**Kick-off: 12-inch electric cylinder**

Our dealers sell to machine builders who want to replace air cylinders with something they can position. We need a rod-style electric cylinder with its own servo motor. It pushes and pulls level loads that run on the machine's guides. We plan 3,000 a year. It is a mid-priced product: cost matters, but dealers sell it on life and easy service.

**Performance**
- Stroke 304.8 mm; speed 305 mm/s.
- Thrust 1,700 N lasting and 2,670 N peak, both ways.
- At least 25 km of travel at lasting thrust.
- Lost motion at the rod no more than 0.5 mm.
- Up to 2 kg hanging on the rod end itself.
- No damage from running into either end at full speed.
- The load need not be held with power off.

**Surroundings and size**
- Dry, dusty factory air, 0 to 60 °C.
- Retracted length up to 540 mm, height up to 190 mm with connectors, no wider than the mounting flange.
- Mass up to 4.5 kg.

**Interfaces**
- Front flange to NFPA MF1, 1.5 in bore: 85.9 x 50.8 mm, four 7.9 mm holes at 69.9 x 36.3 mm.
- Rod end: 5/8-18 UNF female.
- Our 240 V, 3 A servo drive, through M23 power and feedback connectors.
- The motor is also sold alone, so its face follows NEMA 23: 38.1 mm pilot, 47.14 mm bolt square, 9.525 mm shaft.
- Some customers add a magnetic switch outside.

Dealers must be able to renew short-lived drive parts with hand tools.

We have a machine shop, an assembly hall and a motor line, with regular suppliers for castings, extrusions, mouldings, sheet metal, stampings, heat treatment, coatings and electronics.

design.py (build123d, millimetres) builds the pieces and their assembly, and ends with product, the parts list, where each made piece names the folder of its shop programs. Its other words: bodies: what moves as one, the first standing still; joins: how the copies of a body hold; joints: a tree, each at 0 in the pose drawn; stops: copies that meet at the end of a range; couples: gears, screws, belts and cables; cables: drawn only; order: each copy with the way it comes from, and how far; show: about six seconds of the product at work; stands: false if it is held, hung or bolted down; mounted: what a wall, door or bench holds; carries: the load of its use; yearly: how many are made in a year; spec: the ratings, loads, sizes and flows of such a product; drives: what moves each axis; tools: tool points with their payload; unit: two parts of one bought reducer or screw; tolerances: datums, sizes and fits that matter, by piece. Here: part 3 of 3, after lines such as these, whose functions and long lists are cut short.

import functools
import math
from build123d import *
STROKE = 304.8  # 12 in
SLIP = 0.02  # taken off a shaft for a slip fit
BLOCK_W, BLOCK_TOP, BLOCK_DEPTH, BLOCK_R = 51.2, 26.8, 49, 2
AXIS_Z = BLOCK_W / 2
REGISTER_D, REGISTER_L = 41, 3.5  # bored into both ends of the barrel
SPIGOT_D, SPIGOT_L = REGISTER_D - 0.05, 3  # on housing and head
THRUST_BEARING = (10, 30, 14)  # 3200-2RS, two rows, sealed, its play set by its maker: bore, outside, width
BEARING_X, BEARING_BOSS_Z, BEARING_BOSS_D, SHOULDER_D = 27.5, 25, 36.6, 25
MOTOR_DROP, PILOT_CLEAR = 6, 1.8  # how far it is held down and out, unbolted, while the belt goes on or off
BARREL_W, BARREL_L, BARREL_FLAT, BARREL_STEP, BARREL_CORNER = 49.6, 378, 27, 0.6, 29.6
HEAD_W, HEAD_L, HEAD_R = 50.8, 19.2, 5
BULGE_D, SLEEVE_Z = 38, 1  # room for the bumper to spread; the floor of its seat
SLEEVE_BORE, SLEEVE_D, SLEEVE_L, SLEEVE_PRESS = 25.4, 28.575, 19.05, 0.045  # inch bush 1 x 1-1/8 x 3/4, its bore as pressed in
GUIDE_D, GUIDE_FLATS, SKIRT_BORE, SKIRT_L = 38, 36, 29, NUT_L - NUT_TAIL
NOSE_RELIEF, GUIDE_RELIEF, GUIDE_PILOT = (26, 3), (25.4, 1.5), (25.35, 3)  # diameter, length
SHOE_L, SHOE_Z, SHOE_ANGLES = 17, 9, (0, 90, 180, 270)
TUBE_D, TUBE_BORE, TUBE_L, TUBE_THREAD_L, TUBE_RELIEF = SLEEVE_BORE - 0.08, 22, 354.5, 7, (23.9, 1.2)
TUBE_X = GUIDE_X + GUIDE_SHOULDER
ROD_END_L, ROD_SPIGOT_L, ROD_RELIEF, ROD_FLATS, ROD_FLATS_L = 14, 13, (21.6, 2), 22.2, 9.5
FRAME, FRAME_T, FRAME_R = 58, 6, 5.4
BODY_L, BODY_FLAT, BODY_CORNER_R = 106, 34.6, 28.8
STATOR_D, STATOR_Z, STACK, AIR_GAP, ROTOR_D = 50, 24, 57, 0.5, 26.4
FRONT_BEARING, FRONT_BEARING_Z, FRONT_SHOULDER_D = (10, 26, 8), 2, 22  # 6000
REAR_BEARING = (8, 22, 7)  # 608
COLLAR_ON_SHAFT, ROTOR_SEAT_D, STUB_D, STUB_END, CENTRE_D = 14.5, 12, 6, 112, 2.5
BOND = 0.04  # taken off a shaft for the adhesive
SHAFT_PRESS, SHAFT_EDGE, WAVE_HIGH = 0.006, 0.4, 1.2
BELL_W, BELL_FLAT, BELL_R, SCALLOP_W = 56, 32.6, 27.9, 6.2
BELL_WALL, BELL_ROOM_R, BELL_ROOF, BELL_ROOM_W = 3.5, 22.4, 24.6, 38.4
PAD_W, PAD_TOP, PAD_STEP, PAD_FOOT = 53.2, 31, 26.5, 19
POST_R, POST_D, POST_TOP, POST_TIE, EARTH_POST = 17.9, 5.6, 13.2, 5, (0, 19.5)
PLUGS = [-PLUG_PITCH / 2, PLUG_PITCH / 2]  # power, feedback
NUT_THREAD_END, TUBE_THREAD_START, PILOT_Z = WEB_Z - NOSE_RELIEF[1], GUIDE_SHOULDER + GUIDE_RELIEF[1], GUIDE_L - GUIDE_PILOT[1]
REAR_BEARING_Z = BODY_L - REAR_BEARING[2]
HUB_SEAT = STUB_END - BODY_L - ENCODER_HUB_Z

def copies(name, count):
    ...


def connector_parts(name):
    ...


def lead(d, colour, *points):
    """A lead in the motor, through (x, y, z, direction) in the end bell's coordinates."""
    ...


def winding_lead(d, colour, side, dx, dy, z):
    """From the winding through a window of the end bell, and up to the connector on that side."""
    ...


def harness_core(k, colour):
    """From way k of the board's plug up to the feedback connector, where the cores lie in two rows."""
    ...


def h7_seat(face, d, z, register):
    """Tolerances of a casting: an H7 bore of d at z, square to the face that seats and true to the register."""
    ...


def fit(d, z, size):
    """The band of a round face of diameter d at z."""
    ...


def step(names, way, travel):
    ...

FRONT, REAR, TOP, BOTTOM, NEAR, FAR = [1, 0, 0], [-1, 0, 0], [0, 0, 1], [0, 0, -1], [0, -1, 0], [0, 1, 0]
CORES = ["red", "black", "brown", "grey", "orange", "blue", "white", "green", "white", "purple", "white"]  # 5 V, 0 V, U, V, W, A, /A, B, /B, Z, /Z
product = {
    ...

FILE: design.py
    # 1.15 N m through 1.5:1 and the lead, at 81%, gives 1730 N; the peak is the cylinder's limit, at 1.8 N m.
    # Without power a load over 89 N runs the screw back: this version is for level work, and a load that is lifted needs the motor with a brake.
    "drives": [{"joint": "stroke", "by": ["Stator stack-1", "Magnet rotor-1"], "rated": 1700, "peak": 2670, "speed": 305, "brake": False}],
    "tools": [{"on": "Rod end-1", "at": [TUBE_X + TUBE_L + ROD_END_L, 0, AXIS_Z], "payload_kg": 2}],
    "carries": [{"on": ["Rod end-1"], "newtons": 2670, "way": REAR}],
    # Rails, both from the 3 A servo drive in its cabinet, which has the fuses, the overload trip and the safe torque-off input of the stop circuit:
    #   240 V three-phase, limited there to 2.2 A lasting and 3.4 A peak (2670 N): power connector, three 0.75 mm2 leads, stator.
    #   Earth: power connector, earth lead, earth screw on a post that is left bare; the motor's bare flange carries it on to the cylinder.
    #   5 V, 0.25 A at most: feedback connector, harness, encoder board. A, B, index (RS-422) and U, V, W go back to the drive's feedback input by the same harness.
    #   Thermistor in the winding: its pair of leads, feedback connector, the drive's thermal input. It trips at 130 C, which keeps the end bell under 105 C;
    #   the encoder's chips bear 125 C and more.
    #   No brake, limit switch or fan is fitted: the drive finds home by creeping against the rear bumper, takes the next index, and keeps to the stroke from there.
    "cables": [
        winding_lead(1.6, "black", -1, -0.9, -0.5, 11.8),
        winding_lead(1.6, "red", -1, 0, 1, 10.3),
        winding_lead(1.6, "white", -1, 0.9, -0.5, 11.8),
        winding_lead(0.9, "yellow", 1, -0.6, 0, 10.5),
        winding_lead(0.9, "yellow", 1, 0.6, 0, 10.5),
        lead(1.6, "#7fb030", (EARTH_POST[0] - 8.5, EARTH_POST[1], POST_TOP + 1.6, (-1, 0, 0)), (PLUGS[0] - 0.5, BELL_ROOF + 0.5, POST_TOP + 1.6, (0, 1, 0)),
             (PLUGS[0] - 0.5, PAD_TOP, POST_TOP + 1.6, (0, 1, 0))),
        *[harness_core(k, colour) for k, colour in enumerate(CORES)],
    ],
    "order": [
        {"put": ["Drive housing-1"]},
        step(["Thrust bearing outer ring-1", "Thrust bearing inner ring-1"], FRONT, 30),
        step("Bearing retainer-1", FRONT, 12),
        step("Rear bumper-1", FRONT, 8),
        step(copies("Vent filter", 2), FRONT, 8),
        {"group": "screw and tube", "steps": [
            {"put": ["Ball screw-1", "Ball nut-1"]},
            step("Bearing washer-1", REAR, 50),
            {"group": "guide", "steps": [
                {"put": ["Guide flange-1"]},
                *[step(shoe, way, 8) for shoe, way in zip(copies("Guide bushing", 4), (FAR, TOP, NEAR, BOTTOM))],
                step("Position magnet-1", NEAR, 10),
            ]},
            step("@guide", FRONT, 380),
            step("Guide set screw-1", FAR, 12),
            step("Tip bushing-1", FRONT, 20),
            step("Circlip-1", FRONT, 8),
            step("Thrust tube-1", FRONT, 345),
            step("Guide set screw-2", FAR, 12),
            step("Rod end-1", FRONT, 20),
        ]},
        step("@screw and tube", FRONT, 55),
        step("Barrel-1", FRONT, 430),
        step(copies("Barrel screw", 2), REAR, 68),
        {"group": "head", "steps": [{"put": ["Front head-1"]}, step("Sleeve bearing-1", REAR, 25), step("Front bumper-1", REAR, 8), step("Wiper-1", FRONT, 12)]},
        step("@head", FRONT, 60),
        step("Front flange-1", FRONT, 30),
        step(copies("Head screw", 4), FRONT, 65),
        step("Bearing washer-2", REAR, 32),
        step("Screw key-1", REAR, 28),
        step("Screw pulley-1", REAR, 28),
        step("Tab washer-1", REAR, 16),
        step("Jam nut-1", REAR, 16),  # tightened against a key in the journal's end; then the tab is bent
        {"group": "motor", "steps": [
            {"put": ["Motor housing-1"]},
            step(["Front bearing outer ring-1", "Front bearing inner ring-1"], FRONT, 110),
            step("Bearing circlip-1", FRONT, 100),
            step(["Stator stack-1", "Stator windings-1"], FRONT, 95),
            {"group": "rotor", "steps": [
                {"put": ["Motor shaft-1"]},
                step("Magnet rotor-1", FRONT, 95),
                step(["Rear bearing outer ring-1", "Rear bearing inner ring-1"], FRONT, 18),
            ]},
            step("@rotor", FRONT, 145),  # pressed in, while a sleeve through the shaft's hole backs the inner ring
            step("Wave washer-1", FRONT, 12),
            {"group": "bell", "steps": [{"put": ["End bell-1"]}, step("Bell seal-1", REAR, 10), step(copies("Window sleeve", 2), REAR, 14)]},
            step("@bell", FRONT, 22),
            step(copies("Bell screw", 4), FRONT, 40),
            step("Encoder hub-1", FRONT, 32),
            step("Encoder magnet-1", FRONT, 26),
            step("Earth terminal-1", FRONT, 20),
            step("Earth washer-1", FRONT, 20),
            step("Earth screw-1", FRONT, 25),
            {"group": "board", "steps": [{"put": ["Encoder board-1"]}, step("Harness socket-1", FRONT, 8), step("Harness plug-1", TOP, 8)]},
            step("@board", FRONT, 22),
            step(copies("Board screw", 3), FRONT, 25),  # the encoder's zero is then set to the rotor's poles, over the board's test pads
            step(copies("Lead bush", 2), TOP, 10),
            step(copies("Pad seal", 2), TOP, 5),
            step(connector_parts("Power"), TOP, 10),  # the leads are threaded first, and their crimped contacts then go into the inserts
            step(connector_parts("Feedback"), TOP, 48),
            step(copies("Connector screw", 8), TOP, 52),
            step("Lid gasket-1", FRONT, 8),
            step("Motor lid-1", FRONT, 8),
            step(copies("Lid screw", 4), FRONT, 12),
            step("Motor key-1", TOP, 8),
            {"group": "pulley", "steps": [{"put": ["Motor pulley-1"]}, step("Pulley flange-1", FRONT, 12), step("Pulley flange-2", REAR, 6)]},
            step("@pulley", REAR, 30),
            step("Pulley set screw-1", TOP, 10),
        ]},
        step("Timing belt-1", REAR, 28),  # hung on the screw pulley
        # The motor goes in low, so that its pulley's flange passes through the slack belt; it is lifted into the belt, and its pilot is pushed home.
        {"put": ["@motor"], "path": [[PILOT_CLEAR, 0, 0], [0, 0, -MOTOR_DROP], [40, 0, 0]]},
        step(copies("Motor bolt", 4), REAR, 50),  # tightened once the motor is lifted to tension the belt
        step("Lower cover-1", REAR, 10),
        step("Upper cover-1", REAR, 10),
        step(copies("Cover screw", 4), REAR, 18),
        step(copies("Tie collar", 2), REAR, 6),
        step(copies("Tie screw", 2), REAR, 76),
        step(["Housing label-1", "Motor top label-1"], TOP, 5),
        step(["Motor side label-1", "Barrel label-1"], NEAR, 12),
    ],
    "show": [{"move": {"stroke": STROKE}, "seconds": 2}, {"move": {"stroke": STROKE / 3}, "seconds": 1.4}, {"move": {"stroke": 2 * STROKE / 3}, "seconds": 1}, {"move": {"stroke": 0}, "seconds": 1.6}],
    "tolerances": {
        "Drive housing": h7_seat([BLOCK_W / 2 - 3, 0, BLOCK_DEPTH], THRUST_BEARING[1], BEARING_X + 5, fit(SPIGOT_D, BLOCK_DEPTH + 1, "h8")),
        "Front head": h7_seat([HEAD_W / 2 - 3, 0, 0], SLEEVE_D, SLEEVE_Z + 5, fit(SPIGOT_D, -1, "h8")),
        # The barrel's channels stay as extruded, 0.3 either way across their floors: the bushings run free in the narrowest, coated and warm.
        "Barrel": {"features": [{"at": [0, 0, z], "d": REGISTER_D, "size": "H8"} for z in (REGISTER_L / 2, BARREL_L - REGISTER_L / 2)]},
        "Thrust tube": {"features": [{**fit(TUBE_D, TUBE_L / 2, "h7"), "ra": 0.4}]},
        "Motor housing": h7_seat([FRAME / 2 - 2, 0, BODY_L], FRONT_BEARING[1], FRONT_BEARING_Z + 4, fit(STATOR_D, BODY_L - 2, "H8")),
        "End bell": h7_seat([BELL_W / 2 - 1.5, 0, 0], REAR_BEARING[1], -3, fit(STATOR_D - SLIP, -0.6, "h7")),
        "Motor shaft": {"features": [fit(STUB_D - BOND, STUB_END - 2, "h8"),
                                     *[{**fit(bore + SHAFT_PRESS, z + width / 2, "js5"), "ra": 0.4}
                                       for (bore, _, width), z in ((FRONT_BEARING, FRONT_BEARING_Z), (REAR_BEARING, REAR_BEARING_Z))]]},
        "Encoder hub": {"features": [fit(STUB_D, HUB_SEAT / 2, "H8")]},
        "Guide flange": {"datums": [[GUIDE_FLATS / 2 - 2, 0, 0], [GUIDE_FLATS / 2, 0, SHOE_Z], [0, GUIDE_FLATS / 2, SHOE_Z]],
                         "features": [fit(GUIDE_PILOT[0], PILOT_Z + 1, "H8")]},
    },
    "stands": False,
    "mounted": ["Front flange-1"],
    "spec": {
        "grams": 4000,
        "volts": 240,
        "watts": 650,
        "celsius": [0, 60],
        "ambient": 60,
        "rpm": 5400,
        "loads": [{"on": "Rod end-1", "newtons": 2670, "way": REAR}, {"on": "Rod end-1", "newtons": 2670, "way": FRONT}],
        "mates": [["Motor housing-1", "NEMA 23"], ["Rod end-1", "5/8-18"]],
    },
}
